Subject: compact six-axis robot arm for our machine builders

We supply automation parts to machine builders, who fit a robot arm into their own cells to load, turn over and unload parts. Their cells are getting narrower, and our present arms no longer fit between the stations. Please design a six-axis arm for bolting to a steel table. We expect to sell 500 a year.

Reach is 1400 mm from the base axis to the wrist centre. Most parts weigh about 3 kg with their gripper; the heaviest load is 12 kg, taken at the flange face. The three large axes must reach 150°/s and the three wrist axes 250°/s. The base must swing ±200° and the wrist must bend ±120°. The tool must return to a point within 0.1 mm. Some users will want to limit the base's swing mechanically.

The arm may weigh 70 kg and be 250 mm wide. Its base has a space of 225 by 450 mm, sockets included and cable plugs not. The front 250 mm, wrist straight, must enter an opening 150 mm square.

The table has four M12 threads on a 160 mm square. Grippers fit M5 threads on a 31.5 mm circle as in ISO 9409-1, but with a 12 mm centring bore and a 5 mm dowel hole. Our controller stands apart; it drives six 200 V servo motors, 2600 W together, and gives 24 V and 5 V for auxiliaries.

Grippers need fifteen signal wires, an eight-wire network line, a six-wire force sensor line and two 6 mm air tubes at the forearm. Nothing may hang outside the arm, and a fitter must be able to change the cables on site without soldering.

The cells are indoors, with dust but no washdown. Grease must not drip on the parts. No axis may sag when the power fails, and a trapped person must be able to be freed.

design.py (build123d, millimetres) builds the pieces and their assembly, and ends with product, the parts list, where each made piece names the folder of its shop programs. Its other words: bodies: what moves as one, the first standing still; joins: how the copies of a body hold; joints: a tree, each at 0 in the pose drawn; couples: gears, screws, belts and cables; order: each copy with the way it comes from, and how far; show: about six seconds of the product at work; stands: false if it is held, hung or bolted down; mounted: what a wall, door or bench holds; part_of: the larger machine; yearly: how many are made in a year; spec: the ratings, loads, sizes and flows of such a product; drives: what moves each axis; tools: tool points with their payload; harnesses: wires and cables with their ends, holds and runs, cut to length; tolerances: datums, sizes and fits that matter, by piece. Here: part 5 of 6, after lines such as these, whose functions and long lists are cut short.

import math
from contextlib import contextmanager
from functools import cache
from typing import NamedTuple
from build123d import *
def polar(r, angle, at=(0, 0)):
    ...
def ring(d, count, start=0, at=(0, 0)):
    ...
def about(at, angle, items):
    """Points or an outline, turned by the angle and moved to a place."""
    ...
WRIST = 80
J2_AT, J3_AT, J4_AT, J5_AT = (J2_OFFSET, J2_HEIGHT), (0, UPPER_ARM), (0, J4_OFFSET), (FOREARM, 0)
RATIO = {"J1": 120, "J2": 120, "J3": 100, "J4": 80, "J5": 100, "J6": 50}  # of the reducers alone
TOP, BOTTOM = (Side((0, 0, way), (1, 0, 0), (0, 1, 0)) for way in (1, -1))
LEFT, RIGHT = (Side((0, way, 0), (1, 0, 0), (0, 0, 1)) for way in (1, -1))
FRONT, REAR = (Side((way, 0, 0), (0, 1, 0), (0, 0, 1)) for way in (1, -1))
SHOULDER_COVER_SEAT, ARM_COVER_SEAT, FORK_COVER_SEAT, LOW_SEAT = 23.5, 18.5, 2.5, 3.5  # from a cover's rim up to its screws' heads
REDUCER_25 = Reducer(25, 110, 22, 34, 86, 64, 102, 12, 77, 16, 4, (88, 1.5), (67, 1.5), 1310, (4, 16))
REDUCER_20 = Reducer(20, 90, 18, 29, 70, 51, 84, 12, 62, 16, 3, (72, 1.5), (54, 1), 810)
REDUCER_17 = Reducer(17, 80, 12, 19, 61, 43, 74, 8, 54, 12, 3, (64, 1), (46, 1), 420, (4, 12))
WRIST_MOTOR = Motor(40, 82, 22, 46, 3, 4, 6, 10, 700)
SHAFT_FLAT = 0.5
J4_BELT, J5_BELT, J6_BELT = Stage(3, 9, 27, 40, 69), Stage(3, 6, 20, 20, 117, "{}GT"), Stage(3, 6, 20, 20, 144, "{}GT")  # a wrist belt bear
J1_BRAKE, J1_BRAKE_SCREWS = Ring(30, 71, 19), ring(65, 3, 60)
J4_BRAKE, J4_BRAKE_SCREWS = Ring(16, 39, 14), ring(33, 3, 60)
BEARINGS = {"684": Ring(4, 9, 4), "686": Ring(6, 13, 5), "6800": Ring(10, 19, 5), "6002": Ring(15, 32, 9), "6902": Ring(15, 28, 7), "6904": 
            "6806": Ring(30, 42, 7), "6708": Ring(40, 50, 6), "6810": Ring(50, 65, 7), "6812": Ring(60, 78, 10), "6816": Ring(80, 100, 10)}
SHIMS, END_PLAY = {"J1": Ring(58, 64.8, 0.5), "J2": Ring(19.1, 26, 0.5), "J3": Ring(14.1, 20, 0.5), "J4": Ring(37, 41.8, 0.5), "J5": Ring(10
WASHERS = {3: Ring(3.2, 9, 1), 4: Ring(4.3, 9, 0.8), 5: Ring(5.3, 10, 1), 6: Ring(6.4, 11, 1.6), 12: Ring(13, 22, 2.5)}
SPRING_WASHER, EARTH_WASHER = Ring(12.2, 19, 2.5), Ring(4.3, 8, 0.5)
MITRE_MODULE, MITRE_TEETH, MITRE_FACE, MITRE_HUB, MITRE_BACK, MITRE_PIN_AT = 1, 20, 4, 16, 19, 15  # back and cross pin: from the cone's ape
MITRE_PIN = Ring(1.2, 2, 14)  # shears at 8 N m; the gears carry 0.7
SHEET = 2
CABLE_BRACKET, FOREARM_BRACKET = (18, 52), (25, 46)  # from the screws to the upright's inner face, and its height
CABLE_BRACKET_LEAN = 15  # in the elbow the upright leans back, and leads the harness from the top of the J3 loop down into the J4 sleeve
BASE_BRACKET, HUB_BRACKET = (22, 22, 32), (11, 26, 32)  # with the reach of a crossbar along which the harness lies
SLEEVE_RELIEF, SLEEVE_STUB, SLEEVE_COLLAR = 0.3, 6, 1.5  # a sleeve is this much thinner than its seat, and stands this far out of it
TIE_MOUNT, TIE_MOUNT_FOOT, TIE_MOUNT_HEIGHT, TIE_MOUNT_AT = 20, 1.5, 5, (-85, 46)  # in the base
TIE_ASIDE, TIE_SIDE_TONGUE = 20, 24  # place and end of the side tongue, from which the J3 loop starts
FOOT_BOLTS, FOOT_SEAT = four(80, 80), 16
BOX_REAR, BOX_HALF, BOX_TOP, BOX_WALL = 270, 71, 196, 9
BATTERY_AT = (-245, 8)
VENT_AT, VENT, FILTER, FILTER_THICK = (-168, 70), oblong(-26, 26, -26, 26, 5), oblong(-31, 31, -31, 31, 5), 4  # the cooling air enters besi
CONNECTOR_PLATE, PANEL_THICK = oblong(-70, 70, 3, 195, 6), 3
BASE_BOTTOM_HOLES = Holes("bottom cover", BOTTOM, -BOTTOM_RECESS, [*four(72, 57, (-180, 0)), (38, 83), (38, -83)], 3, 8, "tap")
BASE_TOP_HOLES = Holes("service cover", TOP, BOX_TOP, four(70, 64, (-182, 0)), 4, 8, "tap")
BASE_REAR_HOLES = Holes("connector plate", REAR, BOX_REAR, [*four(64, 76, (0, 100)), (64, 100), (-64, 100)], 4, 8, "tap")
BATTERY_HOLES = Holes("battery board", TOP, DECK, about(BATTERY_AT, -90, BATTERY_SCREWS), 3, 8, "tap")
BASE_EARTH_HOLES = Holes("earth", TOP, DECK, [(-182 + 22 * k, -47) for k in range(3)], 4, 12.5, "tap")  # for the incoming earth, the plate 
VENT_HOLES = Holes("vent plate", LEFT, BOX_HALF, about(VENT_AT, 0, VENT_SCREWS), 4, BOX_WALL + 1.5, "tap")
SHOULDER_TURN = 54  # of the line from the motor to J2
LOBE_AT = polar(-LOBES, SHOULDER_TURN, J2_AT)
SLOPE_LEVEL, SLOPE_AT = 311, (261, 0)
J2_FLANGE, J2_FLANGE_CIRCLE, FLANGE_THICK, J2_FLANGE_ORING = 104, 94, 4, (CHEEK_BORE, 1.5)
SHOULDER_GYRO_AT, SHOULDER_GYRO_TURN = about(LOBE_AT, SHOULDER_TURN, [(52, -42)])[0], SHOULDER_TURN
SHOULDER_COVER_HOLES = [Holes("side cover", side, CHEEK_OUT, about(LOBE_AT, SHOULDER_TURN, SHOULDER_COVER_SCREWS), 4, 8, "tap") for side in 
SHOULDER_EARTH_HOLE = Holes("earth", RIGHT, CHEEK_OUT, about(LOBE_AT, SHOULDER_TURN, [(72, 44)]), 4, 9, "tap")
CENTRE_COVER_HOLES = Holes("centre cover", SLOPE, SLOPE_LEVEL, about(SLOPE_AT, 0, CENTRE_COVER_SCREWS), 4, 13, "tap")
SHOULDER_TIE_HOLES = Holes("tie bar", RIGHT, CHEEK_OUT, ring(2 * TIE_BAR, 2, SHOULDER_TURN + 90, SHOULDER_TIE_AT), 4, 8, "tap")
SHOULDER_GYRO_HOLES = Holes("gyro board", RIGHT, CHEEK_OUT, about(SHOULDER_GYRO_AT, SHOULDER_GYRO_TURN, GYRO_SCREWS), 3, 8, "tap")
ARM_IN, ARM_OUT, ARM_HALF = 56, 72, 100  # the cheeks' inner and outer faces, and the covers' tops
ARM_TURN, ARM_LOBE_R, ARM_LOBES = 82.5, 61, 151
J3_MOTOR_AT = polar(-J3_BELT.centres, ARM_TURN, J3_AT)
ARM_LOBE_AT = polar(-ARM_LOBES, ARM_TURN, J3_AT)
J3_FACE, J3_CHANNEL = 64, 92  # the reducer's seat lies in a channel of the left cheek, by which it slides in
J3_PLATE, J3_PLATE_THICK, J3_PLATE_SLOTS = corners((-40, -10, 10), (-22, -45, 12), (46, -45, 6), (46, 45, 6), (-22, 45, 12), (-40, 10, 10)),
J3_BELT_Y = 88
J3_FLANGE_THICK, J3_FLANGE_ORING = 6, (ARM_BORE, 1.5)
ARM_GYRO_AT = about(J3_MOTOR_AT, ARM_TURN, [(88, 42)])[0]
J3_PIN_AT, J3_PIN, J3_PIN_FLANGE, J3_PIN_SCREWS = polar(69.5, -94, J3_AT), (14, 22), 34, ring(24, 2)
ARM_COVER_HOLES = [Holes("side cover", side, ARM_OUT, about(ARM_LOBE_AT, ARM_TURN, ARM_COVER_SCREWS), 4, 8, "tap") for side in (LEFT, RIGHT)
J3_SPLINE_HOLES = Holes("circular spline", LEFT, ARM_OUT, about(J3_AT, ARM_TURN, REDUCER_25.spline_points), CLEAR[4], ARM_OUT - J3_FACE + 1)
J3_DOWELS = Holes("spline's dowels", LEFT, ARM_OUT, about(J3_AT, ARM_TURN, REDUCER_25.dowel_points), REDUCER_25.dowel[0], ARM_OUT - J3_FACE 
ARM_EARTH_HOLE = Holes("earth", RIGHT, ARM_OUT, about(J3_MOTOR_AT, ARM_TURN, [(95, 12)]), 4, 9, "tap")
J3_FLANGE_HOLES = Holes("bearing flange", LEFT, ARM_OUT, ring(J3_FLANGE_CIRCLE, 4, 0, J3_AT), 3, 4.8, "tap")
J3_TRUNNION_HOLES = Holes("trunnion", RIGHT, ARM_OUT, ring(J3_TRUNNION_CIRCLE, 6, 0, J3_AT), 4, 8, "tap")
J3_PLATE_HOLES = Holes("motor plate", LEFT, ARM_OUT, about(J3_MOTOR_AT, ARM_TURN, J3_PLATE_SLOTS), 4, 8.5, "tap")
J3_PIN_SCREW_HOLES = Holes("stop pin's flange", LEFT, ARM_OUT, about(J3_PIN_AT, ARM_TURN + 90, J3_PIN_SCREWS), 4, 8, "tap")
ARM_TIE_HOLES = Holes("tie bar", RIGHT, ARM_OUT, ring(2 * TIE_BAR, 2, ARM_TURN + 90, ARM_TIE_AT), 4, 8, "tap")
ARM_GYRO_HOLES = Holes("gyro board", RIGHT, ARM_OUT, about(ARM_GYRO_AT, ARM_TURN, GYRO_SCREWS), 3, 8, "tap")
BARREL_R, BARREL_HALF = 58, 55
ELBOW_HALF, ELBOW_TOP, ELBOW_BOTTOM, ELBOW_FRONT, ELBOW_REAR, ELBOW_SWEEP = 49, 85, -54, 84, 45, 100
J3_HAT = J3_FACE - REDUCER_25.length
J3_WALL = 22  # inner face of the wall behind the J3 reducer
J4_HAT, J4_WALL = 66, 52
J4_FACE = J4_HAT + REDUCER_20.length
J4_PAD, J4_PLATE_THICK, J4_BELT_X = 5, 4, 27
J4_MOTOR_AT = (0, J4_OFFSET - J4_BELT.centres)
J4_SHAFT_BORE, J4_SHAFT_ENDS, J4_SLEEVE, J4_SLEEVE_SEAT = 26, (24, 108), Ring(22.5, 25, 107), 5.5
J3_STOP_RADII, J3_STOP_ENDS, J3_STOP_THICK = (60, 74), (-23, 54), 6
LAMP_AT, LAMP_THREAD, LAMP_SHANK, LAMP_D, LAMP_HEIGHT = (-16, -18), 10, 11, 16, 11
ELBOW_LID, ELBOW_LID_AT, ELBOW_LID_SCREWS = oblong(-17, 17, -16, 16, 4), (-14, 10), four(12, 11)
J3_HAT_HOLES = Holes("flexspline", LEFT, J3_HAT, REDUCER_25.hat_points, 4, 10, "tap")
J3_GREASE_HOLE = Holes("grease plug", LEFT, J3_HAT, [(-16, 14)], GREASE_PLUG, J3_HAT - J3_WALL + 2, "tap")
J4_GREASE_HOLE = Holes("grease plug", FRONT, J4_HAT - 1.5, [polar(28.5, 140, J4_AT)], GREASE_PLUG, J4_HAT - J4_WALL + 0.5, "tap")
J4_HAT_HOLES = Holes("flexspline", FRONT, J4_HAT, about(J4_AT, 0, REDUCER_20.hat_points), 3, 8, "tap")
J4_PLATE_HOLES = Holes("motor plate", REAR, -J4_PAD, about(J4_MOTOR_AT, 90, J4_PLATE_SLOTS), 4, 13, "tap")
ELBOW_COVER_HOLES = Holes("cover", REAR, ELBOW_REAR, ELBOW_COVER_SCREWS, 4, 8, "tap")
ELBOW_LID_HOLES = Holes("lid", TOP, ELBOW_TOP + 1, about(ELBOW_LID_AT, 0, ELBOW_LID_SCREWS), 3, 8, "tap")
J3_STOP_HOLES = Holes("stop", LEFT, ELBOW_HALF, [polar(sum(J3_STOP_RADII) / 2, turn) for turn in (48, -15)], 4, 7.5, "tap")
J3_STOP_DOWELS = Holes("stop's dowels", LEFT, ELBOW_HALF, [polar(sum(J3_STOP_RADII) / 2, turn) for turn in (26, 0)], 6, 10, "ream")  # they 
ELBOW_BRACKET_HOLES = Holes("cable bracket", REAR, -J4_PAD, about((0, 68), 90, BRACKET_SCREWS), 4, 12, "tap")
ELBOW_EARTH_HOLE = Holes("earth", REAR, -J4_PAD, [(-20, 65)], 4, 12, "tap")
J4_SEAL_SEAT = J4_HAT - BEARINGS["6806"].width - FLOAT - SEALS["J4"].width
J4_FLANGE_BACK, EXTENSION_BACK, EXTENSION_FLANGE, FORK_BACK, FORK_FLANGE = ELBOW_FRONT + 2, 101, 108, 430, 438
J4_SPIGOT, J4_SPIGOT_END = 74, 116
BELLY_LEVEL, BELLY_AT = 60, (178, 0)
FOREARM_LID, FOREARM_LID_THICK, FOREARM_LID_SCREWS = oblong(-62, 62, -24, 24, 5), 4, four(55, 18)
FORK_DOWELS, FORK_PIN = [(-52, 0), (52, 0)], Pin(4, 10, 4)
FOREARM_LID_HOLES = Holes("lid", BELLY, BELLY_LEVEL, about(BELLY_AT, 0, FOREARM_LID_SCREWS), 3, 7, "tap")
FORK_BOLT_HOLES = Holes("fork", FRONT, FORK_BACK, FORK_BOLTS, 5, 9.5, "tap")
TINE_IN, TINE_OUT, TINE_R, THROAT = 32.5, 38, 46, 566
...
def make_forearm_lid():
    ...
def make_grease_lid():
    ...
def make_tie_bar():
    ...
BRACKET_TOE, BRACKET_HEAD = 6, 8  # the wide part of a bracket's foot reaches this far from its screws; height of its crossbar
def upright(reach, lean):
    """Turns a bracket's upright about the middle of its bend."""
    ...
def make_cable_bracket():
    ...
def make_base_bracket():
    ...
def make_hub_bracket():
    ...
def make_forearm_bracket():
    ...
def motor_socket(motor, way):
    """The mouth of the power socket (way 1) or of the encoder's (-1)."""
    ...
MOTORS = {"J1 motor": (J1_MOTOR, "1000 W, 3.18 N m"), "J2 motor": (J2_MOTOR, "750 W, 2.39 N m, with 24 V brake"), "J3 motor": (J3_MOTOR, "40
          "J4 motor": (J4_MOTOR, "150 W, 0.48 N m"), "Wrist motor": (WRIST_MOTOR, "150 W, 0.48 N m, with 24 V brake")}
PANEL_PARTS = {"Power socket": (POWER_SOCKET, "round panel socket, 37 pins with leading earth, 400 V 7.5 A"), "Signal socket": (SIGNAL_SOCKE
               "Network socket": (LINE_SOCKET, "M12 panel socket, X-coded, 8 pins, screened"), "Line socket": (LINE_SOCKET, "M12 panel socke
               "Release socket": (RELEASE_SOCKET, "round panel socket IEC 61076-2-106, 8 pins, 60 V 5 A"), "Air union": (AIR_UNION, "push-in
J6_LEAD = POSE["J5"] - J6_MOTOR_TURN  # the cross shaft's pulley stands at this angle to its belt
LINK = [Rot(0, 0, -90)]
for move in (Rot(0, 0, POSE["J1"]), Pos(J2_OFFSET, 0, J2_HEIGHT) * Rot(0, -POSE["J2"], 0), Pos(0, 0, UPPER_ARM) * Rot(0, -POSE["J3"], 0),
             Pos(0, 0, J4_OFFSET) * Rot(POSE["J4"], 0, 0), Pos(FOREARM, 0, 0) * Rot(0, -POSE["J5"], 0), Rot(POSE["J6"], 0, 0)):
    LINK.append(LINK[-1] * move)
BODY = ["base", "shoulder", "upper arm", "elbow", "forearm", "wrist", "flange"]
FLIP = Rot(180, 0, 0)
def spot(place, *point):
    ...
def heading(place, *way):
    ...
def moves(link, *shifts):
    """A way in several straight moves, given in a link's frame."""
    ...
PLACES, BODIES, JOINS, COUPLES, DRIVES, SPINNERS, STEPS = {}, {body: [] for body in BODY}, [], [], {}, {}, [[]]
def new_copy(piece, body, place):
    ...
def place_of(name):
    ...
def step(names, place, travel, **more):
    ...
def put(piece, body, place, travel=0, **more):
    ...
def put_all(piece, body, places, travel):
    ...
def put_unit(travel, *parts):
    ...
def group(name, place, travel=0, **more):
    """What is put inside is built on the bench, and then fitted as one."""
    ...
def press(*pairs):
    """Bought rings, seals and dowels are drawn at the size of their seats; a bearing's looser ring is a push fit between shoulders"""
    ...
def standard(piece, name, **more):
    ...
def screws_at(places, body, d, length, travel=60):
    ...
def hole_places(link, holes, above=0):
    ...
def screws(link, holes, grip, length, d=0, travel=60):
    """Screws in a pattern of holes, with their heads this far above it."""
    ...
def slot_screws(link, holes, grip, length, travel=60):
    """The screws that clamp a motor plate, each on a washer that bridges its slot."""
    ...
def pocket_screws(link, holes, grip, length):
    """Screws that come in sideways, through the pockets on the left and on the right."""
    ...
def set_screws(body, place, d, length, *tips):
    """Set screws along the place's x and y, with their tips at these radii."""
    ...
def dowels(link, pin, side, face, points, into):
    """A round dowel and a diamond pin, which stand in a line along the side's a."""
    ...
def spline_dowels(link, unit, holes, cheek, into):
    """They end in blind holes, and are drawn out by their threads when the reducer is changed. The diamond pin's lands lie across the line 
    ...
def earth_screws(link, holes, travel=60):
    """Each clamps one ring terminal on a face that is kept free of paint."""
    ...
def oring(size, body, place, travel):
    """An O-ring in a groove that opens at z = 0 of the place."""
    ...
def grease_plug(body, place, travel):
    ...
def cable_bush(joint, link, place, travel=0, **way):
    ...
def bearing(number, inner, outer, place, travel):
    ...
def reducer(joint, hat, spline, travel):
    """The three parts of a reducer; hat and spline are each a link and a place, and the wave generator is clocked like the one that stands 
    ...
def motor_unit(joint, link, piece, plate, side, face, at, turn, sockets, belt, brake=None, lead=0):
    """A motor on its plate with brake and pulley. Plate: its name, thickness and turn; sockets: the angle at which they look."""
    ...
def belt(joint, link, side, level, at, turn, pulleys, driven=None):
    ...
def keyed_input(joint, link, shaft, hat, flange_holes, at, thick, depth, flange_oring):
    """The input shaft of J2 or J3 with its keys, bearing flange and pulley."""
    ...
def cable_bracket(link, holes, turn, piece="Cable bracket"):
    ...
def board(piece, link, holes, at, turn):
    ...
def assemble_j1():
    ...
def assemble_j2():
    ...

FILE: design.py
def assemble_j3_j4():
    hat, spline, j4_hat = LINK[3] * LEFT.place(J3_HAT), LINK[2] * LEFT.place(J3_HAT, J3_AT, ARM_TURN), LINK[3] * FRONT.place(J4_HAT, J4_AT, 90)
    pin = put("J3 stop pin", 2, LINK[2] * LEFT.place(ARM_OUT, J3_PIN_AT, ARM_TURN + 90), 40)
    screws(2, J3_PIN_SCREW_HOLES, FLANGE_THICK, 10)
    JOINS.append([put("J3 buffer", 2, place_of(pin) * Pos(0, 0, -J3_PIN[1]), path=moves(2, (0, -20, 0), (120, 0, 0))), pin, "glue"])
    with group("elbow", LINK[2], path=moves(2, (0, -1, 0), (0, 0, 220))):
        housing = put("Elbow housing", 3, LINK[3])
        grease_plug(3, LINK[3] * RIGHT.place(-J3_WALL, *J3_GREASE_HOLE.points), 90)
        grease_plug(3, LINK[3] * REAR.place(-J4_WALL, *J4_GREASE_HOLE.points), 120)
        _, far_outer = bearing(J3_INPUT.far, "J3 input", 3, hat * FLIP, -50)
        _, outer = bearing("6812", 2, 3, LINK[3] * RIGHT.place(BARREL_HALF) * FLIP, -30)
        oring(REDUCER_25.hat_oring, 3, hat, 50)
        reducer("J3", (3, hat), (2, spline), 50)
        screws(3, J3_HAT_HOLES, REDUCER_25.ring, 30)
        press(*[(dowel, housing) for dowel in put_all("Stop dowel", 3, hole_places(3, J3_STOP_DOWELS, -J3_STOP_DOWELS.depth), 40)])
        put("J3 stop", 3, LINK[3] * LEFT.lay(ELBOW_HALF, J3_STOP_THICK), -30)
        screws(3, J3_STOP_HOLES, J3_STOP_THICK - 4, 8)
        seal = put("J4 shaft seal", 3, LINK[3] * FRONT.place(J4_SEAL_SEAT, J4_AT), 40)
        oring(REDUCER_20.hat_oring, 3, j4_hat, 40)
        with group("J4 reducer", j4_hat, 90):  # both bearings are pressed home by their inner rings, on the bench
            j4_wave = reducer("J4", (3, j4_hat), (4, LINK[4] * FRONT.place(J4_HAT)), 0)
            rear, rear_outer = bearing("6806", "J4 input", 3, j4_hat * FLIP, 60)
            front, _ = bearing("6806", "J4 input", 4, LINK[4] * FRONT.place(J4_FACE), 30)
        press((far_outer, housing), (outer, housing), (rear, j4_wave), (front, j4_wave), (rear_outer, housing), (seal, housing))
        screws(3, J4_HAT_HOLES, REDUCER_20.ring, 25)
        wheel = LINK[3] * REAR.place(-J4_BELT_X, J4_AT, -90)
        with group("J4 pulley", wheel, 100):  # its set screws are started on the bench, and tightened in turn through the zero pin's hole
            j4_pulley = put("J4 pulley", "J4 input", wheel)
            set_screws("J4 input", wheel * Pos(0, 0, -(J4_BELT.width + J4_PULLEY_HUB.width) / 2), 3, 3, *[J4_PULLEY_HUB.bore / 2] * 2)
        with group("J4 motor", j4_hat, -120):
            j4_driver = motor_unit("J4", 3, "J4 motor", ("J4 motor plate", J4_PLATE_THICK, 90), FRONT, J4_PAD - J4_PLATE_THICK, J4_MOTOR_AT, 90, 90, J4_BELT_X, J4_BRAKE_SCREWS)
        belt("J4", 3, FRONT, J4_BELT_X, J4_MOTOR_AT, 90, [j4_driver, j4_pulley])
        slot_screws(3, J4_PLATE_HOLES, J4_PLATE_THICK, 12, travel=90)
    put("J3 trunnion", 2, LINK[2] * RIGHT.place(ARM_OUT, J3_AT), 50)
    screws(2, J3_TRUNNION_HOLES, FLANGE_THICK, 10)
    spline_dowels(2, REDUCER_25, J3_DOWELS, ARM_OUT - J3_FACE, "Upper arm-1")
    screws(2, J3_SPLINE_HOLES, 0, 25, 4)
    pulley = keyed_input("J3", 2, J3_INPUT, spline, J3_FLANGE_HOLES, J3_AT, J3_FLANGE_THICK, J3_FLANGE_DEPTH, J3_FLANGE_ORING)
    with group("J3 motor", spline, 140):
        driver = motor_unit("J3", 2, "J3 motor", ("J3 motor plate", J3_PLATE_THICK, ARM_TURN), LEFT, ARM_OUT, J3_MOTOR_AT, ARM_TURN, ARM_TURN + 180, J3_BELT_Y)
    belt("J3", 2, LEFT, J3_BELT_Y, J3_MOTOR_AT, ARM_TURN, [driver, pulley])
    slot_screws(2, J3_PLATE_HOLES, J3_PLATE_THICK, 10)


def assemble_forearm():
    ahead = LINK[4] * FRONT.place(0)
    with group("J4 flange", ahead, 110):
        flange = put("J4 flange", 4, LINK[4])
        mouth = ahead * Pos(0, 0, J4_SPIGOT_END + SLEEVE_STUB)
        sleeve = put("J4 cable sleeve", 4, mouth * Pos(0, 0, -J4_SLEEVE.width), -40)
        press((sleeve, flange), (put("J4 shaft seal", 4, ahead * Pos(0, 0, J4_FRONT_SEAL_SEAT) * FLIP, 110), flange))
        cable_bush("J4", 4, mouth, 20)
        put("J4 shim", 4, ahead * Pos(0, 0, J4_SHIM_SEAT) * FLIP, 110)
    screws(4, J4_SPLINE_HOLES, 0, 20, 3)
    cable_bush("J4", 4, place_of(sleeve) * FLIP, 90)
    cable_bracket(3, ELBOW_BRACKET_HOLES, -90)
    extension, = step([new_copy("Forearm extension", 4, LINK[4])], ahead, 40)
    pocket_screws(4, J4_BOLT_HOLES, EXTENSION_FLANGE - EXTENSION_BACK, 20)
    dowels(4, FORK_PIN, FRONT, FORK_BACK, FORK_DOWELS, extension)


def fit_fork():
    """The harness is tied to the fork's bracket in the open, while the fork is held off."""
    with group("fork", LINK[4] * FRONT.place(0), 80):
        put("Forearm fork", 4, LINK[4])
        cable_bracket(4, FOREARM_BRACKET_HOLES, 180, "Forearm bracket")
        screws(4, FORK_BLANK_HOLE, 0, 6)
        for at in AIR_PORTS:
            inside = LINK[4] * BOTTOM.place(-FORK_ROOF, at, 180)
            put("Air elbow", 4, inside, path=moves(4, (0, 0, -60), (0, 100, 0)))
            put("Air elbow", 4, LINK[4] * TOP.place(FORK_TOP, at), 30)
    screws(4, FORK_BOLT_HOLES, FORK_FLANGE - FORK_BACK, 16)
    EARTHS["fork earth"], = earth_screws(4, FORK_EARTH_HOLE)


def geared_shaft(sleeve, shaft, body, place, clocked, end, sealed=False):
    """A sleeve with two bearings, their shaft and its mitre gear."""
    housing, width = put(sleeve, 5, place), BEARINGS["686"].width
    if sealed:
        press((put("J6 shaft seal", 5, place * Pos(0, 0, J6_SEAL_SEAT) * FLIP, 20), housing))
    rings = [bearing("686", body, 5, place * Pos(0, 0, MITRE_BACK), -20)]
    with group(f"{shaft} with its bearing", clocked, 60):  # a stepped mandrel takes both rings home, with the first bearing's inner ring on the anvil
        axle = put(shaft, body, clocked)
        rings.append(bearing("686", body, 5, place * Pos(0, 0, end - width), -50))
    gear = put("Mitre gear", body, clocked, -30)
    pin = put("Spring pin", body, clocked * FRONT.place(-MITRE_PIN.width / 2, (0, MITRE_PIN_AT)), 30)
    press((pin, axle), (pin, gear), *[(inner, axle) for inner, _ in rings], *[(outer, housing) for _, outer in rings])
    SPINNERS[body] = 5, place * Pos(0, 0, end)
    return gear

def assemble_wrist():
    hat, spline, nose = LINK[5] * LEFT.place(J5_HAT), LINK[4] * LEFT.place(J5_HAT, J5_AT, J5_MOTOR_TURN), LINK[5] * FRONT.place(0)
    meshed, unit = nose * Rot(0, 0, 180 + 180 / MITRE_TEETH), Pos(0, 0, J6_BACK)
    with group("wrist", LINK[4], path=moves(4, (0, -0.5, 0), (130, 0, 0))):
        housing = put("Wrist housing", 5, LINK[5])
        _, far_outer = bearing(J5_INPUT.far, "J5 input", 5, hat * FLIP, -40)
        oring(REDUCER_17.hat_oring, 5, hat, 40)
        reducer("J5", (5, hat), (4, spline), 40)
        screws(5, J5_HAT_HOLES, REDUCER_17.ring, 18)
        with group("J6 drive", nose, 90):  # the end screw is tightened through the output's bore, with the gear's hub held in soft jaws
            j6_gear = geared_shaft("J6 cartridge", "J6 input shaft", "J6 input", nose, meshed, CARTRIDGE_END)
            with group("J6 reducer", nose, 50):
                _, output, j6_wave = put_unit(0, ("J6 reducer housing", 5, nose * unit), ("J6 reducer output", 6, LINK[6] * FRONT.place(J6_BACK)), ("J6 wave generator", "J6 input", meshed * unit))
                oring(J6_ORING, 5, nose * Pos(0, 0, J6_FACE - J6_UNIT.width), -20)
            put("Washer M3", "J6 input", meshed * Pos(0, 0, J6_WAVE[1]), 30)
            screws_at([meshed * Pos(0, 0, J6_WAVE[1] + WASHERS[3].width)], "J6 input", J6_END_SCREW.d, 6)
        screws(5, J6_UNIT_HOLES, J6_FLANGE, 25)
        face = LINK[6] * FRONT.place(J6_FACE)
        oring(TOOL_ORING, 6, face * FLIP, -20)
        with group("tool flange", face, 30):  # its pin is pressed on the bench, and not through the reducer's bearing
            flange = put("Tool flange", 6, face)
            press((put(f"Diamond pin {TOOL_PIN.d}x{TOOL_PIN.length}", 6, face * TOP.place(-TOOL_PIN.head, TOOL_HOLES[0], 90), -20), flange))
        screws_at([place_of(flange) * Pos(*at, WRIST - J6_FACE - 3.5) for at in J6_OUTPUT_SCREWS], 6, 3, 12)
        lid = LINK[5] * REAR.place(GREASE_LID_LEVEL, GREASE_LID_AT)
        oring(GREASE_ORING, 5, lid * FLIP, -20)
        put("Grease lid", 5, lid, 20)
        screws(5, GREASE_LID_HOLES, SHEET, 6)
        screws(5, WRIST_BLANK_HOLE, 0, 6)
        oring(GEAR_ROOM_ORING, 5, LINK[5] * RIGHT.place(WRIST_TRUNNION_SEAT) * FLIP, -20)
    right = LINK[5] * RIGHT.place(0)
    _, support_outer = bearing("6708", 5, 4, right * Pos(0, 0, TINE_OUT - BEARINGS["6708"].width), 30)
    with group("wrist trunnion", right, 60):
        cross_gear = geared_shaft("Wrist trunnion", "Cross shaft", "cross shaft", right, right, TINE_OUT, sealed=True)
    screws(5, WRIST_TRUNNION_HOLES, TINE_OUT - 3.5 - WRIST_TRUNNION_SEAT, 12)
    spline_dowels(4, REDUCER_17, J5_DOWELS, TINE_OUT - TINE_IN, "Forearm fork-1")
    screws(4, J5_SPLINE_HOLES, 0, 10, 3)
    tine = LINK[4] * LEFT.place(TINE_OUT, J5_AT, J5_MOTOR_TURN)
    oring(J5_RETAINER_ORING, 4, tine * FLIP, -20)
    with group("J5 shaft", tine, 50):
        retainer = put("J5 bearing retainer", 4, tine)
        put("J5 shim", 4, tine * Pos(0, 0, END_PLAY), -20)
        near, _ = bearing(J5_INPUT.near, "J5 input", 4, tine * FLIP, 20)
        seal = put("J5 shaft seal", 4, tine * Pos(0, 0, J5_SEAL_SEAT) * FLIP, 20)
        axle = put("J5 input shaft", "J5 input", spline, -40)
    put_all("Sealed screw", 4, hole_places(4, J5_RETAINER_HOLES, J5_RETAINER.width), 30)
    press((far_outer, housing), (support_outer, "Forearm fork-1"), (seal, retainer), (axle, near))
    COUPLES.append({"follows": "J6 input", "drive": "J6", "ratio": -RATIO["J6"], "between": [j6_wave, output], "unit": True})
    COUPLES.append({"follows": "cross shaft", "drive": "J6 input", "ratio": -1, "between": [cross_gear, j6_gear]})
    for joint, body, side, at, turn, sockets, lead in (("J5", "J5 input", LEFT, J5_MOTOR_AT, J5_MOTOR_TURN, 180, 0), ("J6", "cross shaft", RIGHT, J6_MOTOR_AT, J6_MOTOR_TURN, -90, J6_LEAD)):
        place = LINK[4] * side.place(WRIST_BELT_Y, J5_AT, turn + lead)
        pulley = put("Wrist driven pulley", body, place, 30)
        set_screws(body, place, 3, 3, WRIST_MOTOR.shaft / 2 - SHAFT_FLAT, WRIST_MOTOR.shaft / 2)
        with group(f"{joint} motor", place, 110):
            driver = motor_unit(joint, 4, "Wrist motor", (f"{joint} motor plate", SHEET, 0), side, TINE_OUT, at, turn, sockets, WRIST_BELT_Y, lead=lead)
        belt(joint, 4, side, WRIST_BELT_Y, at, turn, [driver, pulley], body)
        slot_screws(4, WRIST_PLATE_HOLES[side is RIGHT], SHEET, 8)


FORK_SIDES = [LINK[4] * Rot(turn, 0, 0) * RIGHT.place(TINE_OUT) for turn in (180, 0)]
PANEL = BOX_REAR + PANEL_THICK
EARTHS = {}


def panel_part(piece, level, thickness, at):
    place = LINK[0] * REAR.place(level, at)
    put(piece, 0, place, 30)
    put(f"Panel nut M{PANEL_PARTS[piece][0][0]}", 0, place * Pos(0, 0, -thickness) * FLIP, 30)


def user_socket(link, place):
    put("User socket", link, place, 20)
    put_all("Jack post", link, [place * Pos(*at, 1) for at in DSUB_SCREWS], 15)


def fit_electrics():
    board("Battery board", 0, BATTERY_HOLES, BATTERY_AT, -90)
    board("Gyro board", 1, SHOULDER_GYRO_HOLES, SHOULDER_GYRO_AT, SHOULDER_GYRO_TURN)
    board("Gyro board", 2, ARM_GYRO_HOLES, ARM_GYRO_AT, ARM_TURN + 180)
    cable_bracket(1, SHOULDER_TIE_HOLES, SHOULDER_TURN + 90, "Tie bar")
    cable_bracket(2, ARM_TIE_HOLES, ARM_TURN + 90, "Tie bar")
    EARTHS.update(zip(("supply earth", "base earth", "link earth"), earth_screws(0, BASE_EARTH_HOLES, 90)))
    for name, link, holes in (("shoulder earth", 1, SHOULDER_EARTH_HOLE), ("arm earth", 2, ARM_EARTH_HOLE), ("elbow earth", 3, ELBOW_EARTH_HOLE)):
        EARTHS[name], = earth_screws(link, holes)
    return put("Lamp", 3, LINK[3] * TOP.place(ELBOW_TOP + 1, LAMP_AT), 30)


def fit_sockets():
    for place, holes in zip(FORK_SIDES, SIDE_SOCKET_HOLES):
        put("Side socket", 4, place, 40)
        put_all(standard("Button screw M3x6", "ISO7380 M3x6"), 4, hole_places(4, holes, 0.8), 60)
    top = LINK[4] * Pos(0, 0, FORK_TOP)
    with group("connector holder", top, 30):
        put("Connector holder", 4, top)
        put("Socket plate", 4, top * FRONT.place(HOOD_FRONT), 20)
        user_socket(4, top * FRONT.place(HOOD_FRONT + 1, (0, HOOD_DSUB_Z)))
    screws(4, HOOD_HOLES, HOOD_SEAT, 10)
    with group("connector plate", LINK[0] * REAR.place(0), 40):
        put("Connector plate", 0, LINK[0] * REAR.lay(BOX_REAR, PANEL_THICK))
        with group("sub-plate", LINK[0] * REAR.place(0), 30):  # its nuts are tightened in the open
            put("Connector sub-plate", 0, LINK[0] * REAR.lay(PANEL, SHEET, SUB_PLATE_AT))
            for piece, at in zip(("Power socket", "Signal socket"), about(SUB_PLATE_AT, 0, MAIN_SOCKETS)):
                panel_part(piece, PANEL + SHEET, SHEET, at)
        screws_at([LINK[0] * REAR.place(PANEL + SHEET, at) for at in about(SUB_PLATE_AT, 0, SUB_PLATE_SCREWS)], 0, 3, 5)
        for piece, points in (("Network socket", LINE_SOCKETS[:1]), ("Line socket", LINE_SOCKETS[1:]), ("Release socket", [RELEASE_AT]), ("Air union", AIR_UNIONS)):
            for at in points:
                panel_part(piece, PANEL, PANEL_THICK, at)
        user_socket(0, LINK[0] * REAR.place(PANEL, BASE_DSUB_AT))
        screws_at([LINK[0] * REAR.place(PANEL, EARTH_AT)], 0, 4, 12)  # the plate's earth stud, on bare metal: one nut locks it, the other clamps the ring
        put("Earth washer", 0, LINK[0] * FRONT.place(-BOX_REAR, EARTH_AT), 30)
        EARTHS["plate earth"], _ = (put(standard("Nut M4", "ISO4032 M4"), 0, LINK[0] * FRONT.place(EARTH_WASHER.width + k * EARTH_NUT[1] - BOX_REAR, EARTH_AT), 30) for k in (0, 1))
        put("Fan", 0, LINK[0] * FRONT.place(-BOX_REAR, FAN_AT), 30)
        screws_at([LINK[0] * REAR.place(PANEL, at) for at in about(FAN_AT, 0, FAN_SCREWS)], 0, 3, 10)
    screws(0, BASE_REAR_HOLES, PANEL_THICK, 8)
    put("Shorting plug", 0, LINK[0] * REAR.place(PANEL + 3, RELEASE_AT), 30)


def close_covers():
    put("Filter mat", 0, LINK[0] * LEFT.place(BOX_HALF - FILTER_THICK, VENT_AT), 20)
    for link, piece, patterns, at, turn, seat, length in ((1, "Shoulder cover", SHOULDER_COVER_HOLES, LOBE_AT, SHOULDER_TURN, SHOULDER_COVER_SEAT, 30),
                                                          (1, "Centre cover", [CENTRE_COVER_HOLES], SLOPE_AT, 0, LOW_SEAT, 10),
                                                          (2, "Arm cover", ARM_COVER_HOLES, ARM_LOBE_AT, ARM_TURN, ARM_COVER_SEAT, 25),
                                                          (3, "Elbow cover", [ELBOW_COVER_HOLES], (0, 0), 180, LOW_SEAT, 10),
                                                          (3, "Elbow lid", [ELBOW_LID_HOLES], ELBOW_LID_AT, 0, SHEET, 8),
                                                          (4, "Forearm lid", [FOREARM_LID_HOLES], BELLY_AT, 0, FOREARM_LID_THICK, 10),
                                                          (0, "Vent plate", [VENT_HOLES], VENT_AT, 0, SHEET, 10)):
        for holes in patterns:
            put(piece, link, LINK[link] * holes.side.place(holes.level, at, turn), 50)
            screws(link, holes, seat, length)
    for place, holes in zip(FORK_SIDES, FORK_COVER_HOLES):
        put("Fork cover", 4, place, 40)
        screws(4, holes, FORK_COVER_SEAT, 8)
    for piece, holes in (("Service cover", BASE_TOP_HOLES), ("Bottom cover", BASE_BOTTOM_HOLES)):
        put(piece, 0, LINK[0] * holes.side.lay(holes.level, SHEET), 30 * holes.side.hand)
        screws(0, holes, SHEET, 8, travel=30)
    for x, y in FOOT_BOLTS:
        put("Foot bolt", 0, LINK[0] * Pos(x, y, FOOT_SEAT), path=moves(0, (0, 0, 45), (0, y, 0)))


assemble_j1()
assemble_j2()
assemble_j3_j4()
assemble_forearm()
WIRED_AFTER = fit_electrics()
fit_fork()
assemble_wrist()
fit_sockets()
close_covers()

# ---------------------------------------------------------------- wiring
# The controller, with the mains breaker and each rail's fuse, stands in a cabinet of its own.
# Its emergency stop drops the drives' contactors and the 24 V of the brakes, which close by their springs.
#   200 V three-phase, a servo driver for each axis: power socket to J1 (5.4 A, 16 A peak), J2 (4.3, 13), J3 (2.6, 7.8), J4, J5 and J6 (1.4, 4.2), twisted with their earth
#   24 V 3 A from the controller, in AWG24 or more: power socket to each brake (an output of its own, 0.3 to 0.5 A), the lamp (0.02 A) and the fan (0.07 A)
#       the brakes' common return runs through the shorting plug; a brake release unit takes that plug's place, and so cannot feed the controller
#   5 V 1 A from the controller: signal socket to six encoders (0.1 A each) and two gyro boards (0.05 A), each with an RS-485 pair to its input
#   3.6 V from the battery board to the six encoders, 0.2 mA in all, behind a diode and 100 ohms, as the third pair of their cables
#   earth: power socket to a screw of its own in the base; from the base to the connector plate, to every motor, and in one chain to shoulder, upper arm, elbow and fork
#   the user's lines, from the base to the forearm: 15 wires, network (8), force sensor (6), and two air tubes of 0.59 MPa
#   every screen has a pin in each plug, and ends at the signal socket's earth pins or at its socket's shell
# The cable unit flexes and wears: all its ends are plugs, rings or fittings. The leads of sockets, brakes, fan and lamp are finished on the bench.
# Every hose and lead of the connector plate has a service loop, so that the plate draws off by 100 mm and a hand reaches the plugs and collets behind it.

HARNESSES = []
PHASES = {"J1": (0.75, 4.1, 5.4), "J2": (0.5, 3.3, 4.3), "J3": (0.34, 2.8, 2.6), "J4": (0.25, 2.5, 1.4), "J5": (0.25, 2.5, 1.4), "J6": (0.25, 2.5, 1.4)}  # mm2, diameter, amps
COLOURS = ["brown", "red", "orange", "yellow", "green", "blue", "violet", "grey", "white", "black"]
LOW_VOLTAGE, BOND, SCREENED = "AWG24 PTFE flex", "AWG16 PTFE flex green-yellow", "{}x2x0.08 twisted screened robot cable"
SCREENED_D = {2: 2.4, 3: 3, 4: 3.5}  # by the number of pairs
POWER_PLUGS = {"arm power": ("J2", "J3"), "wrist power": ("J4", "J5", "J6")}  # six pins for each axis
SIGNAL_PLUGS = {"arm signals": ("J2 encoder", "J3 encoder", "gyro 1", "gyro 2"), "wrist signals": ("J4 encoder", "J5 encoder", "J6 encoder")}
DATA_LINES = {"network": 8, "force": 6}
USER_CABLES = ((range(1, 9), 16), (range(9, 16), 17))  # pins of the wires, and of the screen
PLUG_ROW = (-198, -45)  # the cable unit's plugs lie one above another, beside the J1 motor
PAIRS = {  # housing, link, place, the way toward the cable unit or the supply, and the way of the pins
    **{name: (plug, 0, (*PLUG_ROW, z), (1, 0, 0), (0, 1, 0)) for name, plug, z in (
        ("wrist power", "Micro-Fit 2x9", 46), ("arm power", "Micro-Fit 2x7", 59), ("arm signals", "DF11 24", 70), ("wrist signals", "DF11 22", 80),
        ("network plug", "PicoBlade 9", 89), ("force plug", "PicoBlade 7", 97), ("user plug", "DF11 18", 106))},
    "J1 brake plug": ("Micro-Fit 2", 0, (-212, -44, 172), (-1, 0, 0), (0, 1, 0)),
    "fan plug": ("JST PH 2", 0, (-240, -12, 172), (0, -1, 0), (1, 0, 0)),
    "J4 brake plug": ("Micro-Fit 2", 3, (-24, -6, 8), (-1, 0, 0), (0, 0, 1)),
    "lamp plug": ("JST PH 2", 3, (-42, -19, 62), (-1, 0, 0), (0, 1, 0)),
    "hood plug": ("DF11 18", 4, (436, 0, 29), (-1, 0, 0), (0, 1, 0)),
}


def via(link, *points):
    return [spot(LINK[link], *point) for point in points]


def end(on, by, at, out, row=(0, 1, 0), **more):
    """An end of a harness, in the coordinates of the piece that it is on."""
    place = place_of(on)
    return {"on": on, "by": by, "at": spot(place, *at), "out": heading(place, *out), "row": heading(place, *row), **more}


def solder_cups(on, depth, pins):
    return end(on, "solder", (0, 0, -depth), (0, 0, -1), pins={str(k): spot(place_of(on), *at, -depth) for k, at in enumerate(pins, 1)})


def main_cups(on, size, pitch):
    return solder_cups(on, size[4], [*(at for k in (3, 2, 1) for at in ring(2 * k * pitch, 6 * k)), (0, 0)])


def line_cups(on, size):
    """Eight pins, and the shell's tag."""
    return solder_cups(on, size[4], [*ring(6, 7), (0, 0), (6, 0)])


def dsub_cups(on):
    """Fifteen pins, and the shell's two tags."""
    return solder_cups(on, DSUB_DEPTH, [*((2.3 * column, 2 * row) for row in (1, 0, -1) for column in range(-2, 3)), (-7, 0), (7, 0)])


def halves_of(names, way=1):
    """Halves of plug pairs: those toward the cable unit or the supply (way 1), or their mates (-1)."""
    ends = {}
    for name in names:
        plug, link, at, along, row = PAIRS[name]
        ends[name] = {"by": plug, "body": BODY[link], "at": spot(LINK[link], *at), "out": heading(LINK[link], *(Vector(along) * way)), "row": heading(LINK[link], *row)}
    return ends


def mate_pairs():
    for name in PAIRS:
        first, second = (harness for harness in HARNESSES if name in harness["ends"])
        first["ends"][name]["mates"], second["ends"][name]["mates"] = f"{second['name']}.{name}", f"{first['name']}.{name}"


def earth_ring(name, link, out):
    place = place_of(EARTHS[name]) * Pos(0, 0, EARTH_NUT[1] * (name == "plate earth"))
    return {name: {"on": EARTHS[name], "by": "ring M4", "at": spot(place, 0, 0, 0), "out": heading(LINK[link], *out), "row": heading(place, 0, 0, 1)}}


def motor_plugs(joints, *kinds):
    ends = {}
    for joint in joints:
        case = DRIVES[joint][0]
        motor = MOTORS[case.rpartition("-")[0]][0]
        for kind, plug, way, more in (("motor", "Micro-Fit 2x3", 1, {"amps": 8.5}), ("encoder", "JST GH 7", -1, {})):
            if kind in kinds:
                ends[f"{joint} {kind}"] = end(case, plug, motor_socket(motor, way), (1, 0, 0), keyed="a sleeve marked with its axis", **more)
    return ends


def splice(at, along):
    return {"by": "splice", "at": spot(LINK[0], *at), "along": heading(LINK[0], *along)}


def tie(on, at, along, bent=Location()):
    place = place_of(on) * bent
    return {"tie": on, "at": spot(place, *at), "along": heading(place, *along)}


def breakout(link, at, along):
    return {"body": BODY[link], "at": spot(LINK[link], *at), "along": heading(LINK[link], *along)}


def braided(*way):
    return {"via": list(way), "cover": "braid"}


def screened(start, first, stop, cores):
    """A cable of twisted pairs and its screen, from these pins of one plug to the first pins of another."""
    pairs = len(cores) // 2
    return {"kind": SCREENED.format(pairs), "d": SCREENED_D[pairs], "from": start, "to": stop,
            "cores": [[net, str(first + k), str(k + 1), colour, amps] for k, (net, colour, amps) in enumerate(cores)]}


def sensor_cores(name):
    backup = [("VBAT", "orange", 0.001), ("GND", "grey", 0.001)] * name.endswith("encoder")
    return [("+5V", "red", 0.1), ("GND", "black", 0.1), (f"{name} A>A", "blue", 0.02), (f"{name} B>B", "white", 0.02), *backup, ("SCREEN", "silver", 0)]


def data_cores(line):
    return [*((f"{line} {k}", COLOURS[k], 0.1) for k in range(1, DATA_LINES[line] + 1)), (f"{line} screen", "silver", 0)]


def sensor_pins():
    """Each sensor beyond the base, with its plug there and its first pin."""
    for plug, names in SIGNAL_PLUGS.items():
        for k, name in enumerate(names):
            yield name, plug, 1 + sum(len(sensor_cores(before)) for before in names[:k])


def harness(name, after, ends, runs, wires=(), cables=(), holds=None):
    HARNESSES.append({"name": name, "after": after, "ends": ends, "holds": holds or {}, "runs": runs, "wires": list(wires), "cables": list(cables)})

def cable_unit():
    """Coils in the column and in the forearm take up the turns of J1 and J4, and a wide loop round the J3 axis and behind the J4 motor those of J3; the braid over the joints is greased."""
    ends = {**halves_of(name for name in PAIRS if name not in ("J1 brake plug", "fan plug")), **motor_plugs(("J2", "J3", "J4", "J5", "J6"), "motor", "encoder"),
            **earth_ring("link earth", 0, (1, 0, 0)), **earth_ring("shoulder earth", 1, (0, 0, -1)), **earth_ring("arm earth", 2, (0.4, 0, -1)),
            **earth_ring("elbow earth", 3, (0, 0, -1)), **earth_ring("fork earth", 4, (-1, 0, 0))}
    chain = ("link earth", "shoulder earth", "arm earth", "elbow earth", "fork earth")  # two wires share each ring's 2.5 mm2 barrel, so that no loose screw breaks the chain
    wires = [["PE", f"{a}.1", f"{b}.1", BOND] for a, b in zip(chain, chain[1:])]
    wires += [["lamp", "arm power.13", "lamp plug.1", f"{LOW_VOLTAGE} violet", 0.02], ["0V", "arm power.14", "lamp plug.2", f"{LOW_VOLTAGE} grey", 0.02]]
    cables = [screened(plug, first, name, sensor_cores(name)) for name, plug, first in sensor_pins()]
    for plug, joints in POWER_PLUGS.items():
        for k, joint in enumerate(joints):
            size, d, amps = PHASES[joint]
            cores = [(f"{joint} U", "red", amps), (f"{joint} V", "white", amps), (f"{joint} W", "black", amps), ("PE", "green-yellow", 0)]
            cables.append({"kind": f"4x{size} twisted PTFE robot cable", "d": d, "from": plug, "to": f"{joint} motor",
                           "cores": [[net, str(6 * k + pin), str(pin), colour, load] for pin, (net, colour, load) in enumerate(cores, 1)]})
            coil = ("J4 brake plug.1", "J4 brake plug.2") if joint == "J4" else (f"{joint} motor.5", f"{joint} motor.6")
            wires += [[f"{joint} brake", f"{plug}.{6 * k + 5}", coil[0], f"{LOW_VOLTAGE} yellow", 0.4], ["brake return", f"{plug}.{6 * k + 6}", coil[1], f"{LOW_VOLTAGE} grey", 0.4]]
    for pins, screen in USER_CABLES:
        cables.append({"kind": SCREENED.format(4), "d": SCREENED_D[4], "from": "user plug", "to": "hood plug",
                       "cores": [*([f"user {pin}", str(pin), str(pin), COLOURS[pin % 10], 0.3] for pin in pins), ["user screen", str(screen), str(screen), "silver", 0]]})
    for k, line in enumerate(DATA_LINES, 1):
        ends[f"{line} out"] = end(f"Side socket-{k}", "JST GH 9", (SIDE_SOCKET[0] + 0.5, -sum(SIDE_SOCKET[2:4]) / 2, SIDE_SOCKET_HEADER), (-1, 0, 0), keyed="a sleeve marked with its side")
        ends[f"air {k} in"] = end(f"Air union-{k}", "fitting", (0, 0, -AIR_UNION[4]), (0, 0, -1))
        ends[f"air {k} out"] = end(f"Air elbow-{2 * k - 1}", "fitting", (ELBOW_FITTING[2], 0, ELBOW_FITTING[1]), (1, 0, 0))
        ends[f"gyro {k}"] = {"board": f"Gyro board-{k}", "ref": "J1"}
        cables += [screened(f"{line} plug", 1, f"{line} out", data_cores(line)), {"kind": "PU hose 6x4", "d": HOSE, "from": f"air {k} in", "to": f"air {k} out"}]
    holds = {"wall tie": tie("Tie mount-1", (0, 0, TIE_MOUNT_HEIGHT + 10.5), (1, 0, 0)),
             "base tie": tie("Base bracket-1", (BASE_BRACKET[0] + SHEET + 10.5, 8 - BASE_BRACKET[2], BASE_BRACKET[1] - BRACKET_HEAD / 2), (0, 1, 0)),
             "shoulder tie": tie("Tie bar-1", (0, 11, SHEET + 10.5), (0, 1, 0)),
             "hub tie": tie("Hub bracket-1", (HUB_BRACKET[0] + SHEET + 10, 8 - HUB_BRACKET[2], HUB_BRACKET[1] - BRACKET_HEAD / 2), (0, 1, 0)),
             "arm tie": tie("Tie bar-2", (-TIE_ASIDE, 17, SHEET + 9), (0, 1, 0)),
             "elbow tie": tie("Cable bracket-1", (CABLE_BRACKET[0] + SHEET + 8.5, 0, 40), (0, 0, 1), upright(CABLE_BRACKET[0], CABLE_BRACKET_LEAN)),
             "forearm tie": tie("Forearm bracket-1", (FOREARM_BRACKET[0] + SHEET + 8.5, 0, 33), (0, 0, 1)),
             "base branch": breakout(0, (-114, -46, 51), (1, 0, -0.3)), "arm branch": breakout(2, (-24, -30, 385), (0, 0, 1))}
    column_coil = [(*polar(r, turn), z) for r, turn, z in ((58, -25, 48), (58, 20, 48), (58, 65, 50), (58, 110, 54), (56, 155, 64), (48, 200, 82), (30, 240, 104), (10, 270, 126))]
    elbow_loop = [(-5, -38, 23), (-30, -28, 37), (-59, -31, 35), (-80, -35, 15), (-85, -32, -14), (-82, -11, -33), (-82, 18, -30), (-86, 34, -7), (-86, 31, 22), (-75, 15, 45)]
    forearm_coil = [(132 + 16 * k, *polar(min(31, 11 * k, 11 * (15 - k)), 45 * k)) for k in range(1, 15)]
    runs = [
        *[[name, length, "base branch"] for name, length in (("wrist power", 84), ("arm power", 82), ("arm signals", 86), ("wrist signals", 89), ("network plug", 94), ("force plug", 98), ("user plug", 102))],
        ["air 1 in", 285, *via(0, (-238, -36, 24), (-226, -6, 11), (-214, 24, 10), (-185, 36, 10), (-160, 18, 10), (-156, -14, 10), (-150, -42, 20), (-136, -50, 44)), "base branch"],
        ["air 2 in", 270, *via(0, (-238, -43, 42), (-222, -26, 18), (-214, 4, 10), (-188, 24, 10), (-168, 6, 10), (-164, -24, 10), (-156, -50, 22), (-138, -54, 46)), "base branch"],
        ["link earth", 175, *via(0, (-105, -50, 142), (-92, -52, 126), (-110, -52, 108), (-135, -54, 85)), "base branch"],
        {"via": ["base branch", 30, "wall tie", 112, "base tie"], "cover": "ties"},
        braided("base tie", 730, *via(0, *column_coil, (0, 0, 160)), *via(1, (0, 3, 262), (-3, -7, 290), (-13, -40, 308), (-11, -70, 321), (6, -91, 343)), "shoulder tie"),
        ["shoulder tie", 130, *via(1, (4, -88, 356), (-8, -68, 368), (-20, -55, 378), (-30, -45, 386)), "J2 motor"],
        ["shoulder tie", 148, *via(1, (6, -88, 358), (-4, -68, 372), (-14, -55, 386), (-26, -48, 394)), "J2 encoder"],
        ["shoulder tie", 75, *via(1, (50, -102, 378)), "gyro 1"],
        ["shoulder tie", 70, "shoulder earth"],
        braided("shoulder tie", 390, *via(1, (58, -98, 420), (78, -94, 462)), *via(2, (8, -66, 22), (42, -42, 10), (56, -34, -22), (36, -26, -52), (6, -22, -36)), "hub tie"),
        {"via": ["hub tie", 370, *via(2, (0, -26, 100), (-10, -24, 270)), "arm branch"], "cover": "ties"},
        ["arm branch", 75, "J3 motor"],
        ["arm branch", 75, "J3 encoder"],
        braided("arm branch", 140, *via(2, (-22, -38, 425), (-14, -48, 455), (-5, -68, 476)), "arm tie"),
        ["arm tie", 122, *via(2, (-6, -85, 540), (-14, -90, 570), (-28, -95, 584)), "gyro 2"],
        ["arm tie", 76, "arm earth"],
        braided("arm tie", 495, *via(2, (10, -88, 573), (10, -89, 603), (10, -80, 632), (9, -59, 653)), *via(3, *elbow_loop), "elbow tie"),
        ["elbow tie", 115, *via(3, (-18, 9, 40), (-12, 14, 26), (-26, 14, 20), (-48, 8, 26)), "J4 motor"],
        ["elbow tie", 132, *via(3, (-16, 8, 38), (-8, 10, 22), (-22, 8, 12), (-46, 6, 18)), "J4 encoder"],
        ["elbow tie", 115, *via(3, (-18, -8, 38), (-18, -10, 26), (-40, -8, 22), (-50, -8, 14)), "J4 brake plug"],
        ["elbow tie", 110, *via(3, (-20, -9, 44), (-24, -18, 52), (-50, -18, 52), (-68, -16, 54)), "lamp plug"],
        ["elbow tie", 60, *via(3, (-16, -9, 38), (-4, -16, 32)), "elbow earth"],
        braided("elbow tie", 592, *via(4, (20, 0, 1), (122, 0, 0), *forearm_coil), "forearm tie"),
        ["forearm tie", 110, *via(4, (430, -16, -20), (460, -32, -20)), "J5 motor"],
        ["forearm tie", 115, *via(4, (430, -16, -22), (460, -32, -24)), "J5 encoder"],
        ["forearm tie", 110, *via(4, (430, 12, -24), (458, 30, -32)), "J6 motor"],
        ["forearm tie", 110, *via(4, (430, 12, -24), (452, 30, -30)), "J6 encoder"],
        ["forearm tie", 197, *via(4, (430, 12, -32), (456, 40, -36), (476, 50, -16), (500, 50, 18)), "network out"],
        ["forearm tie", 167, *via(4, (430, -14, -30), (456, -36, -36), (484, -50, -30)), "force out"],
        ["forearm tie", 50, "hood plug"],
        ["forearm tie", 116, *via(4, (430, 18, 24), (443, 34, 30), (448, 44, 36)), "fork earth"],
        ["forearm tie", 116, *via(4, (438, -19, 34)), "air 1 out"],
        ["forearm tie", 116, *via(4, (438, 19, 34)), "air 2 out"],
    ]
    harness("Cable unit", WIRED_AFTER, ends, runs, wires, cables, holds)


def power_lead():
    ends = {"power": main_cups("Power socket-1", POWER_SOCKET, 4), "release": line_cups("Release socket-1", RELEASE_SOCKET), **motor_plugs(["J1"], "motor"),
            **halves_of(POWER_PLUGS, -1), **halves_of(("J1 brake plug", "fan plug")),
            **earth_ring("supply earth", 0, (-1, 0, 0)), **earth_ring("base earth", 0, (-1, -0.6, 0)), **earth_ring("plate earth", 0, (0, 0, 1)),
            "earth splice": splice((-246, 10, 30), (0, 1, 0)), "brake splice": splice((-236, -56, 112), (0, 0, 1))}
    wires = [["PE", "power.37", "supply earth.1", BOND], ["PE", "base earth.1", "earth splice.1", BOND], ["PE", "earth splice.1", "plate earth.1", BOND],
             ["0V", "power.5", "release.7", "AWG22 PTFE grey", 2.4], ["brake return", "release.8", "brake splice.1", "AWG22 PTFE grey", 2.4],
             ["+24V", "power.31", "fan plug.1", f"{LOW_VOLTAGE} red", 0.07], ["0V", "power.32", "fan plug.2", f"{LOW_VOLTAGE} grey", 0.07],
             ["lamp", "power.33", "arm power.13", f"{LOW_VOLTAGE} violet", 0.02], ["0V", "power.34", "arm power.14", f"{LOW_VOLTAGE} grey", 0.02]]
    outlets = {"J1": [*(f"J1 motor.{pin}" for pin in range(1, 5)), "J1 brake plug.1", "J1 brake plug.2"],
               **{joint: [f"{plug}.{6 * k + pin}" for pin in range(1, 7)] for plug, joints in POWER_PLUGS.items() for k, joint in enumerate(joints)}}
    for k, (joint, (*phases, earth, feed, back)) in enumerate(outlets.items()):
        size, _, amps = PHASES[joint]
        wires += [[f"{joint} {phase}", f"power.{5 * k + pin}", to, f"{size} mm2 PTFE {colour}", amps] for pin, (phase, colour, to) in enumerate(zip("UVW", ("red", "white", "black"), phases), 1)]
        wires += [["PE", "earth splice.1", earth, f"{size} mm2 PTFE green-yellow"], ["brake return", "brake splice.1", back, f"{LOW_VOLTAGE} grey", 0.4],
                  *([f"{joint} brake", f"power.{5 * k + 4}", to, f"{LOW_VOLTAGE} yellow", 0.4] for to in (feed, f"release.{k + 1}"))]
    holds = {"power branch": breakout(0, (-236, -16, 52), (0.3, -1, 0)), "deck branch": breakout(0, (-234, -52, 142), (0, 0, 1))}
    runs = [["power", 140, *via(0, (-248, 32, 50), (-236, 52, 50), (-220, 36, 52), (-222, 10, 54)), "power branch"], ["power branch", 50, "wrist power"], ["power branch", 50, "arm power"],
            ["power branch", 55, *via(0, (-232, 6, 36)), "J1 motor"], ["power branch", 65, *via(0, (-240, -22, 36)), "earth splice", 135, *via(0, (-226, 40, 26), (-226, 58, 40), (-244, 58, 70), (-260, 52, 68)), "plate earth"],
            ["power branch", 95, *via(0, (-234, -54, 68)), "brake splice", 30, "deck branch"],
            ["deck branch", 140, *via(0, (-236, -56, 170), (-228, -44, 186), (-220, -28, 172), (-232, -30, 154)), "release"], ["deck branch", 45, "J1 brake plug"], ["deck branch", 65, "fan plug"],
            ["deck branch", 70, *via(0, (-220, -50, 156)), "supply earth"], ["deck branch", 90, *via(0, (-215, -55, 158), (-190, -57, 142)), "base earth"]]
    harness("Power lead", WIRED_AFTER, ends, runs, wires, holds=holds)


def signal_lead():
    ends = {"signal": main_cups("Signal socket-1", SIGNAL_SOCKET, 3), "battery": {"board": "Battery board-1", "ref": "J1"}, **motor_plugs(["J1"], "encoder"), **halves_of(SIGNAL_PLUGS, -1)}
    wires, cables = [], []
    for k, (name, plug, first) in enumerate([("J1 encoder", "J1 encoder", 1), *sensor_pins()]):
        cores = [[net.partition(">")[0], str(4 * k + pin + 1), str(first + pin), colour, amps] for pin, (net, colour, amps) in enumerate(sensor_cores(name))]
        cores[-1][1] = str(33 + k // 2)
        cables.append({"kind": SCREENED.format(2), "d": SCREENED_D[2], "from": "signal", "to": plug, "cores": cores[:4] + cores[-1:]})
        wires += [[net, f"battery.{len(wires) + pin}", f"{plug}.{to}", f"AWG28 PTFE {colour}", amps] for pin, (net, _, to, colour, amps) in enumerate(cores[4:-1], 1)]
    runs = [["signal", 140, *via(0, (-248, 32, 86), (-236, 52, 84), (-220, 36, 82), (-222, 10, 84)), "signal branch"], ["signal branch", 58, "arm signals"], ["signal branch", 54, "wrist signals"],
            ["signal branch", 110, *via(0, (-226, 14, 72), (-230, 22, 40)), "J1 encoder"],
            {"via": ["signal branch", 150, *via(0, (-246, -42, 118), (-246, -43, 150), (-248, -28, 162)), "battery"], "cover": "twisted"}]
    harness("Signal lead", WIRED_AFTER, ends, runs, wires, cables, {"signal branch": breakout(0, (-236, -16, 84), (0.3, -1, -0.1))})


def short_leads():
    for line, socket, z in zip(DATA_LINES, ("Network socket-1", "Line socket-1"), (74, 110)):
        loop = via(0, (-238, -28, z), (-242, 4, z - 2), (-231, 24, z - 4), (-216, 4, z - 2), (-226, -26, z))
        cable = screened("socket", 1, f"{line} plug", data_cores(line))
        cable["cores"][-1][1] = "9"
        harness(f"{line.capitalize()} lead", WIRED_AFTER, {"socket": line_cups(socket, LINE_SOCKET), **halves_of([f"{line} plug"], -1)}, [["socket", 205, *loop, f"{line} plug"]], cables=[cable])
    for name, socket, plug, way in (("User lead", "User socket-2", "user plug", [195, *via(0, (-244, -40, 182), (-206, -56, 184), (-186, -56, 168), (-204, -48, 150), (-220, -46, 122))]),
                                    ("Hood lead", "User socket-1", "hood plug", [50, *via(4, (452, 0, 54), (450, 0, 40))])):
        harness(name, WIRED_AFTER, {"socket": dsub_cups(socket), **halves_of([plug], -1)}, [["socket", *way, plug]],
                [[f"user {pin}" if pin < 16 else "user screen", f"socket.{pin}", f"{plug}.{pin}", f"AWG28 PTFE {COLOURS[pin % 10]}", 0.3] for pin in range(1, 18)])
    for name, unit, nets, amps, way in (
            ("J1 brake", end("J1 brake-1", "lead", (*polar(J1_BRAKE.outside / 2, 270), 12), (0, -1, 0), (0, 0, 1)), ("J1 brake", "brake return"), 0.4, [60]),
            ("fan", end("Fan-1", "lead", (-FAN / 2, 10, FAN_THICK / 2), (-1, 0, 0)), ("+24V", "0V"), 0.07, [78, *via(0, (-256, -16, 170), (-249, -4, 174), (-244, 6, 172))]),
            ("J4 brake", end("J4 brake-1", "lead", (*polar(J4_BRAKE.outside / 2, 45), 5), (*polar(1, 45), 0), (0, 0, 1)), ("J4 brake", "brake return"), 0.4, [50, *via(3, (2, -16, 5))]),
            ("lamp", end("Lamp-1", "lead", (0, 0, -LAMP_SHANK), (0, 0, -1)), ("lamp", "0V"), 0.02, [40])):
        plug = f"{name} plug"
        harness(f"{name[0].upper()}{name[1:]} lead", WIRED_AFTER, {"unit": unit, **halves_of([plug], -1)}, [["unit", *way, plug]],
                [[net, f"unit.{pin}", f"{plug}.{pin}", f"{LOW_VOLTAGE} {colour}", amps] for pin, (net, colour) in enumerate(zip(nets, ("red", "grey")), 1)])


cable_unit()
power_lead()
signal_lead()
short_leads()
mate_pairs()


def pin_holes(holes, position, centre, bore):
    """The tolerances of two reamed holes, measured from the face in which they start and from a bore in it."""
    point, inside = holes.side.point, holes.level - 3
    return {"datums": [list(point(holes.level, polar(holes.d / 2 + 1, 90, holes.points[1]))), list(point(inside, polar(bore / 2, 30, centre)))],
            "features": [{"at": list(point(inside, at)), "size": "H7", "position": position} for at in holes.points]}


def copies(piece, shape):
    return [place * shape for place in PLACES[piece]]


if __name__ == "__main__":
    assembly = Compound(children=[
        *copies("Base", make_base()),  # Base
        *copies("Shoulder", make_shoulder()),  # Shoulder
        *copies("Arm hub", make_arm_hub()),  # Arm hub
        *copies("Upper arm", make_upper_arm()),  # Upper arm
        *copies("Elbow housing", make_elbow_housing()),  # Elbow housing
        *copies("Forearm extension", make_forearm_extension()),  # Forearm extension
        *copies("Forearm fork", make_forearm_fork()),  # Forearm fork
        *copies("Connector holder", make_connector_holder()),  # Connector holder
        *copies("Wrist housing", make_wrist_housing()),  # Wrist housing
        *copies("Shoulder cover", make_shoulder_cover()),  # Shoulder cover
        *copies("Centre cover", make_centre_cover()),  # Centre cover
        *copies("Arm cover", make_arm_cover()),  # Arm cover
        *copies("Elbow cover", make_elbow_cover()),  # Elbow cover
        *copies("Fork cover", make_fork_cover()),  # Fork cover
        *copies("J4 flange", make_j4_flange()),  # J4 flange
        *copies("Forearm lid", make_forearm_lid()),  # Forearm lid
        *copies("Elbow lid", make_elbow_lid()),  # Elbow lid
        *copies("Grease lid", make_grease_lid()),  # Grease lid
        *copies("J1 motor plate", make_j1_motor_plate()),  # J1 motor plate
        *copies("J1 sealing flange", make_j1_sealing_flange()),  # J1 sealing flange
        *copies("J1 pulley", make_j1_pulley()),  # J1 pulley
        *copies("J4 pulley", make_j4_pulley()),  # J4 pulley
        *copies("J1 cable sleeve", make_j1_cable_sleeve()),  # J1 cable sleeve
        *copies("J4 cable sleeve", make_j4_cable_sleeve()),  # J4 cable sleeve
        *copies("J2 bearing flange", make_j2_bearing_flange()),  # J2 bearing flange
        *copies("J3 bearing flange", make_j3_bearing_flange()),  # J3 bearing flange
        *copies("Wrist trunnion", make_wrist_trunnion()),  # Wrist trunnion
        *copies("J6 cartridge", make_j6_cartridge()),  # J6 cartridge
        *copies("J2 trunnion", make_j2_trunnion()),  # J2 trunnion
        *copies("J3 trunnion", make_j3_trunnion()),  # J3 trunnion
        *copies("J3 stop pin", make_j3_stop_pin()),  # J3 stop pin
        *copies("J2 input shaft", make_j2_input_shaft()),  # J2 input shaft
        *copies("J3 input shaft", make_j3_input_shaft()),  # J3 input shaft
        *copies("J5 input shaft", make_j5_input_shaft()),  # J5 input shaft
        *copies("Cross shaft", make_cross_shaft()),  # Cross shaft
        *copies("J6 input shaft", make_j6_input_shaft()),  # J6 input shaft
        *copies("Tool flange", make_tool_flange()),  # Tool flange
        *copies("J2 stop", make_j2_stop()),  # J2 stop
        *copies("J3 stop", make_j3_stop()),  # J3 stop
        *copies("J2 motor plate", make_j2_motor_plate()),  # J2 motor plate
        *copies("J3 motor plate", make_j3_motor_plate()),  # J3 motor plate
        *copies("J4 motor plate", make_j4_motor_plate()),  # J4 motor plate
        *copies("J5 motor plate", make_j5_motor_plate()),  # J5 motor plate
        *copies("J6 motor plate", make_j6_motor_plate()),  # J6 motor plate
        *copies("J5 bearing retainer", make_j5_bearing_retainer()),  # J5 bearing retainer
        *copies("Bottom cover", make_bottom_cover()),  # Bottom cover
        *copies("Connector sub-plate", make_connector_sub_plate()),  # Connector sub-plate
        *copies("Tie bar", make_tie_bar()),  # Tie bar
        *copies("Cable bracket", make_cable_bracket()),  # Cable bracket
        *copies("Base bracket", make_base_bracket()),  # Base bracket
        *copies("Hub bracket", make_hub_bracket()),  # Hub bracket
        *copies("Forearm bracket", make_forearm_bracket()),  # Forearm bracket
        *copies("Service cover", make_service_cover()),  # Service cover
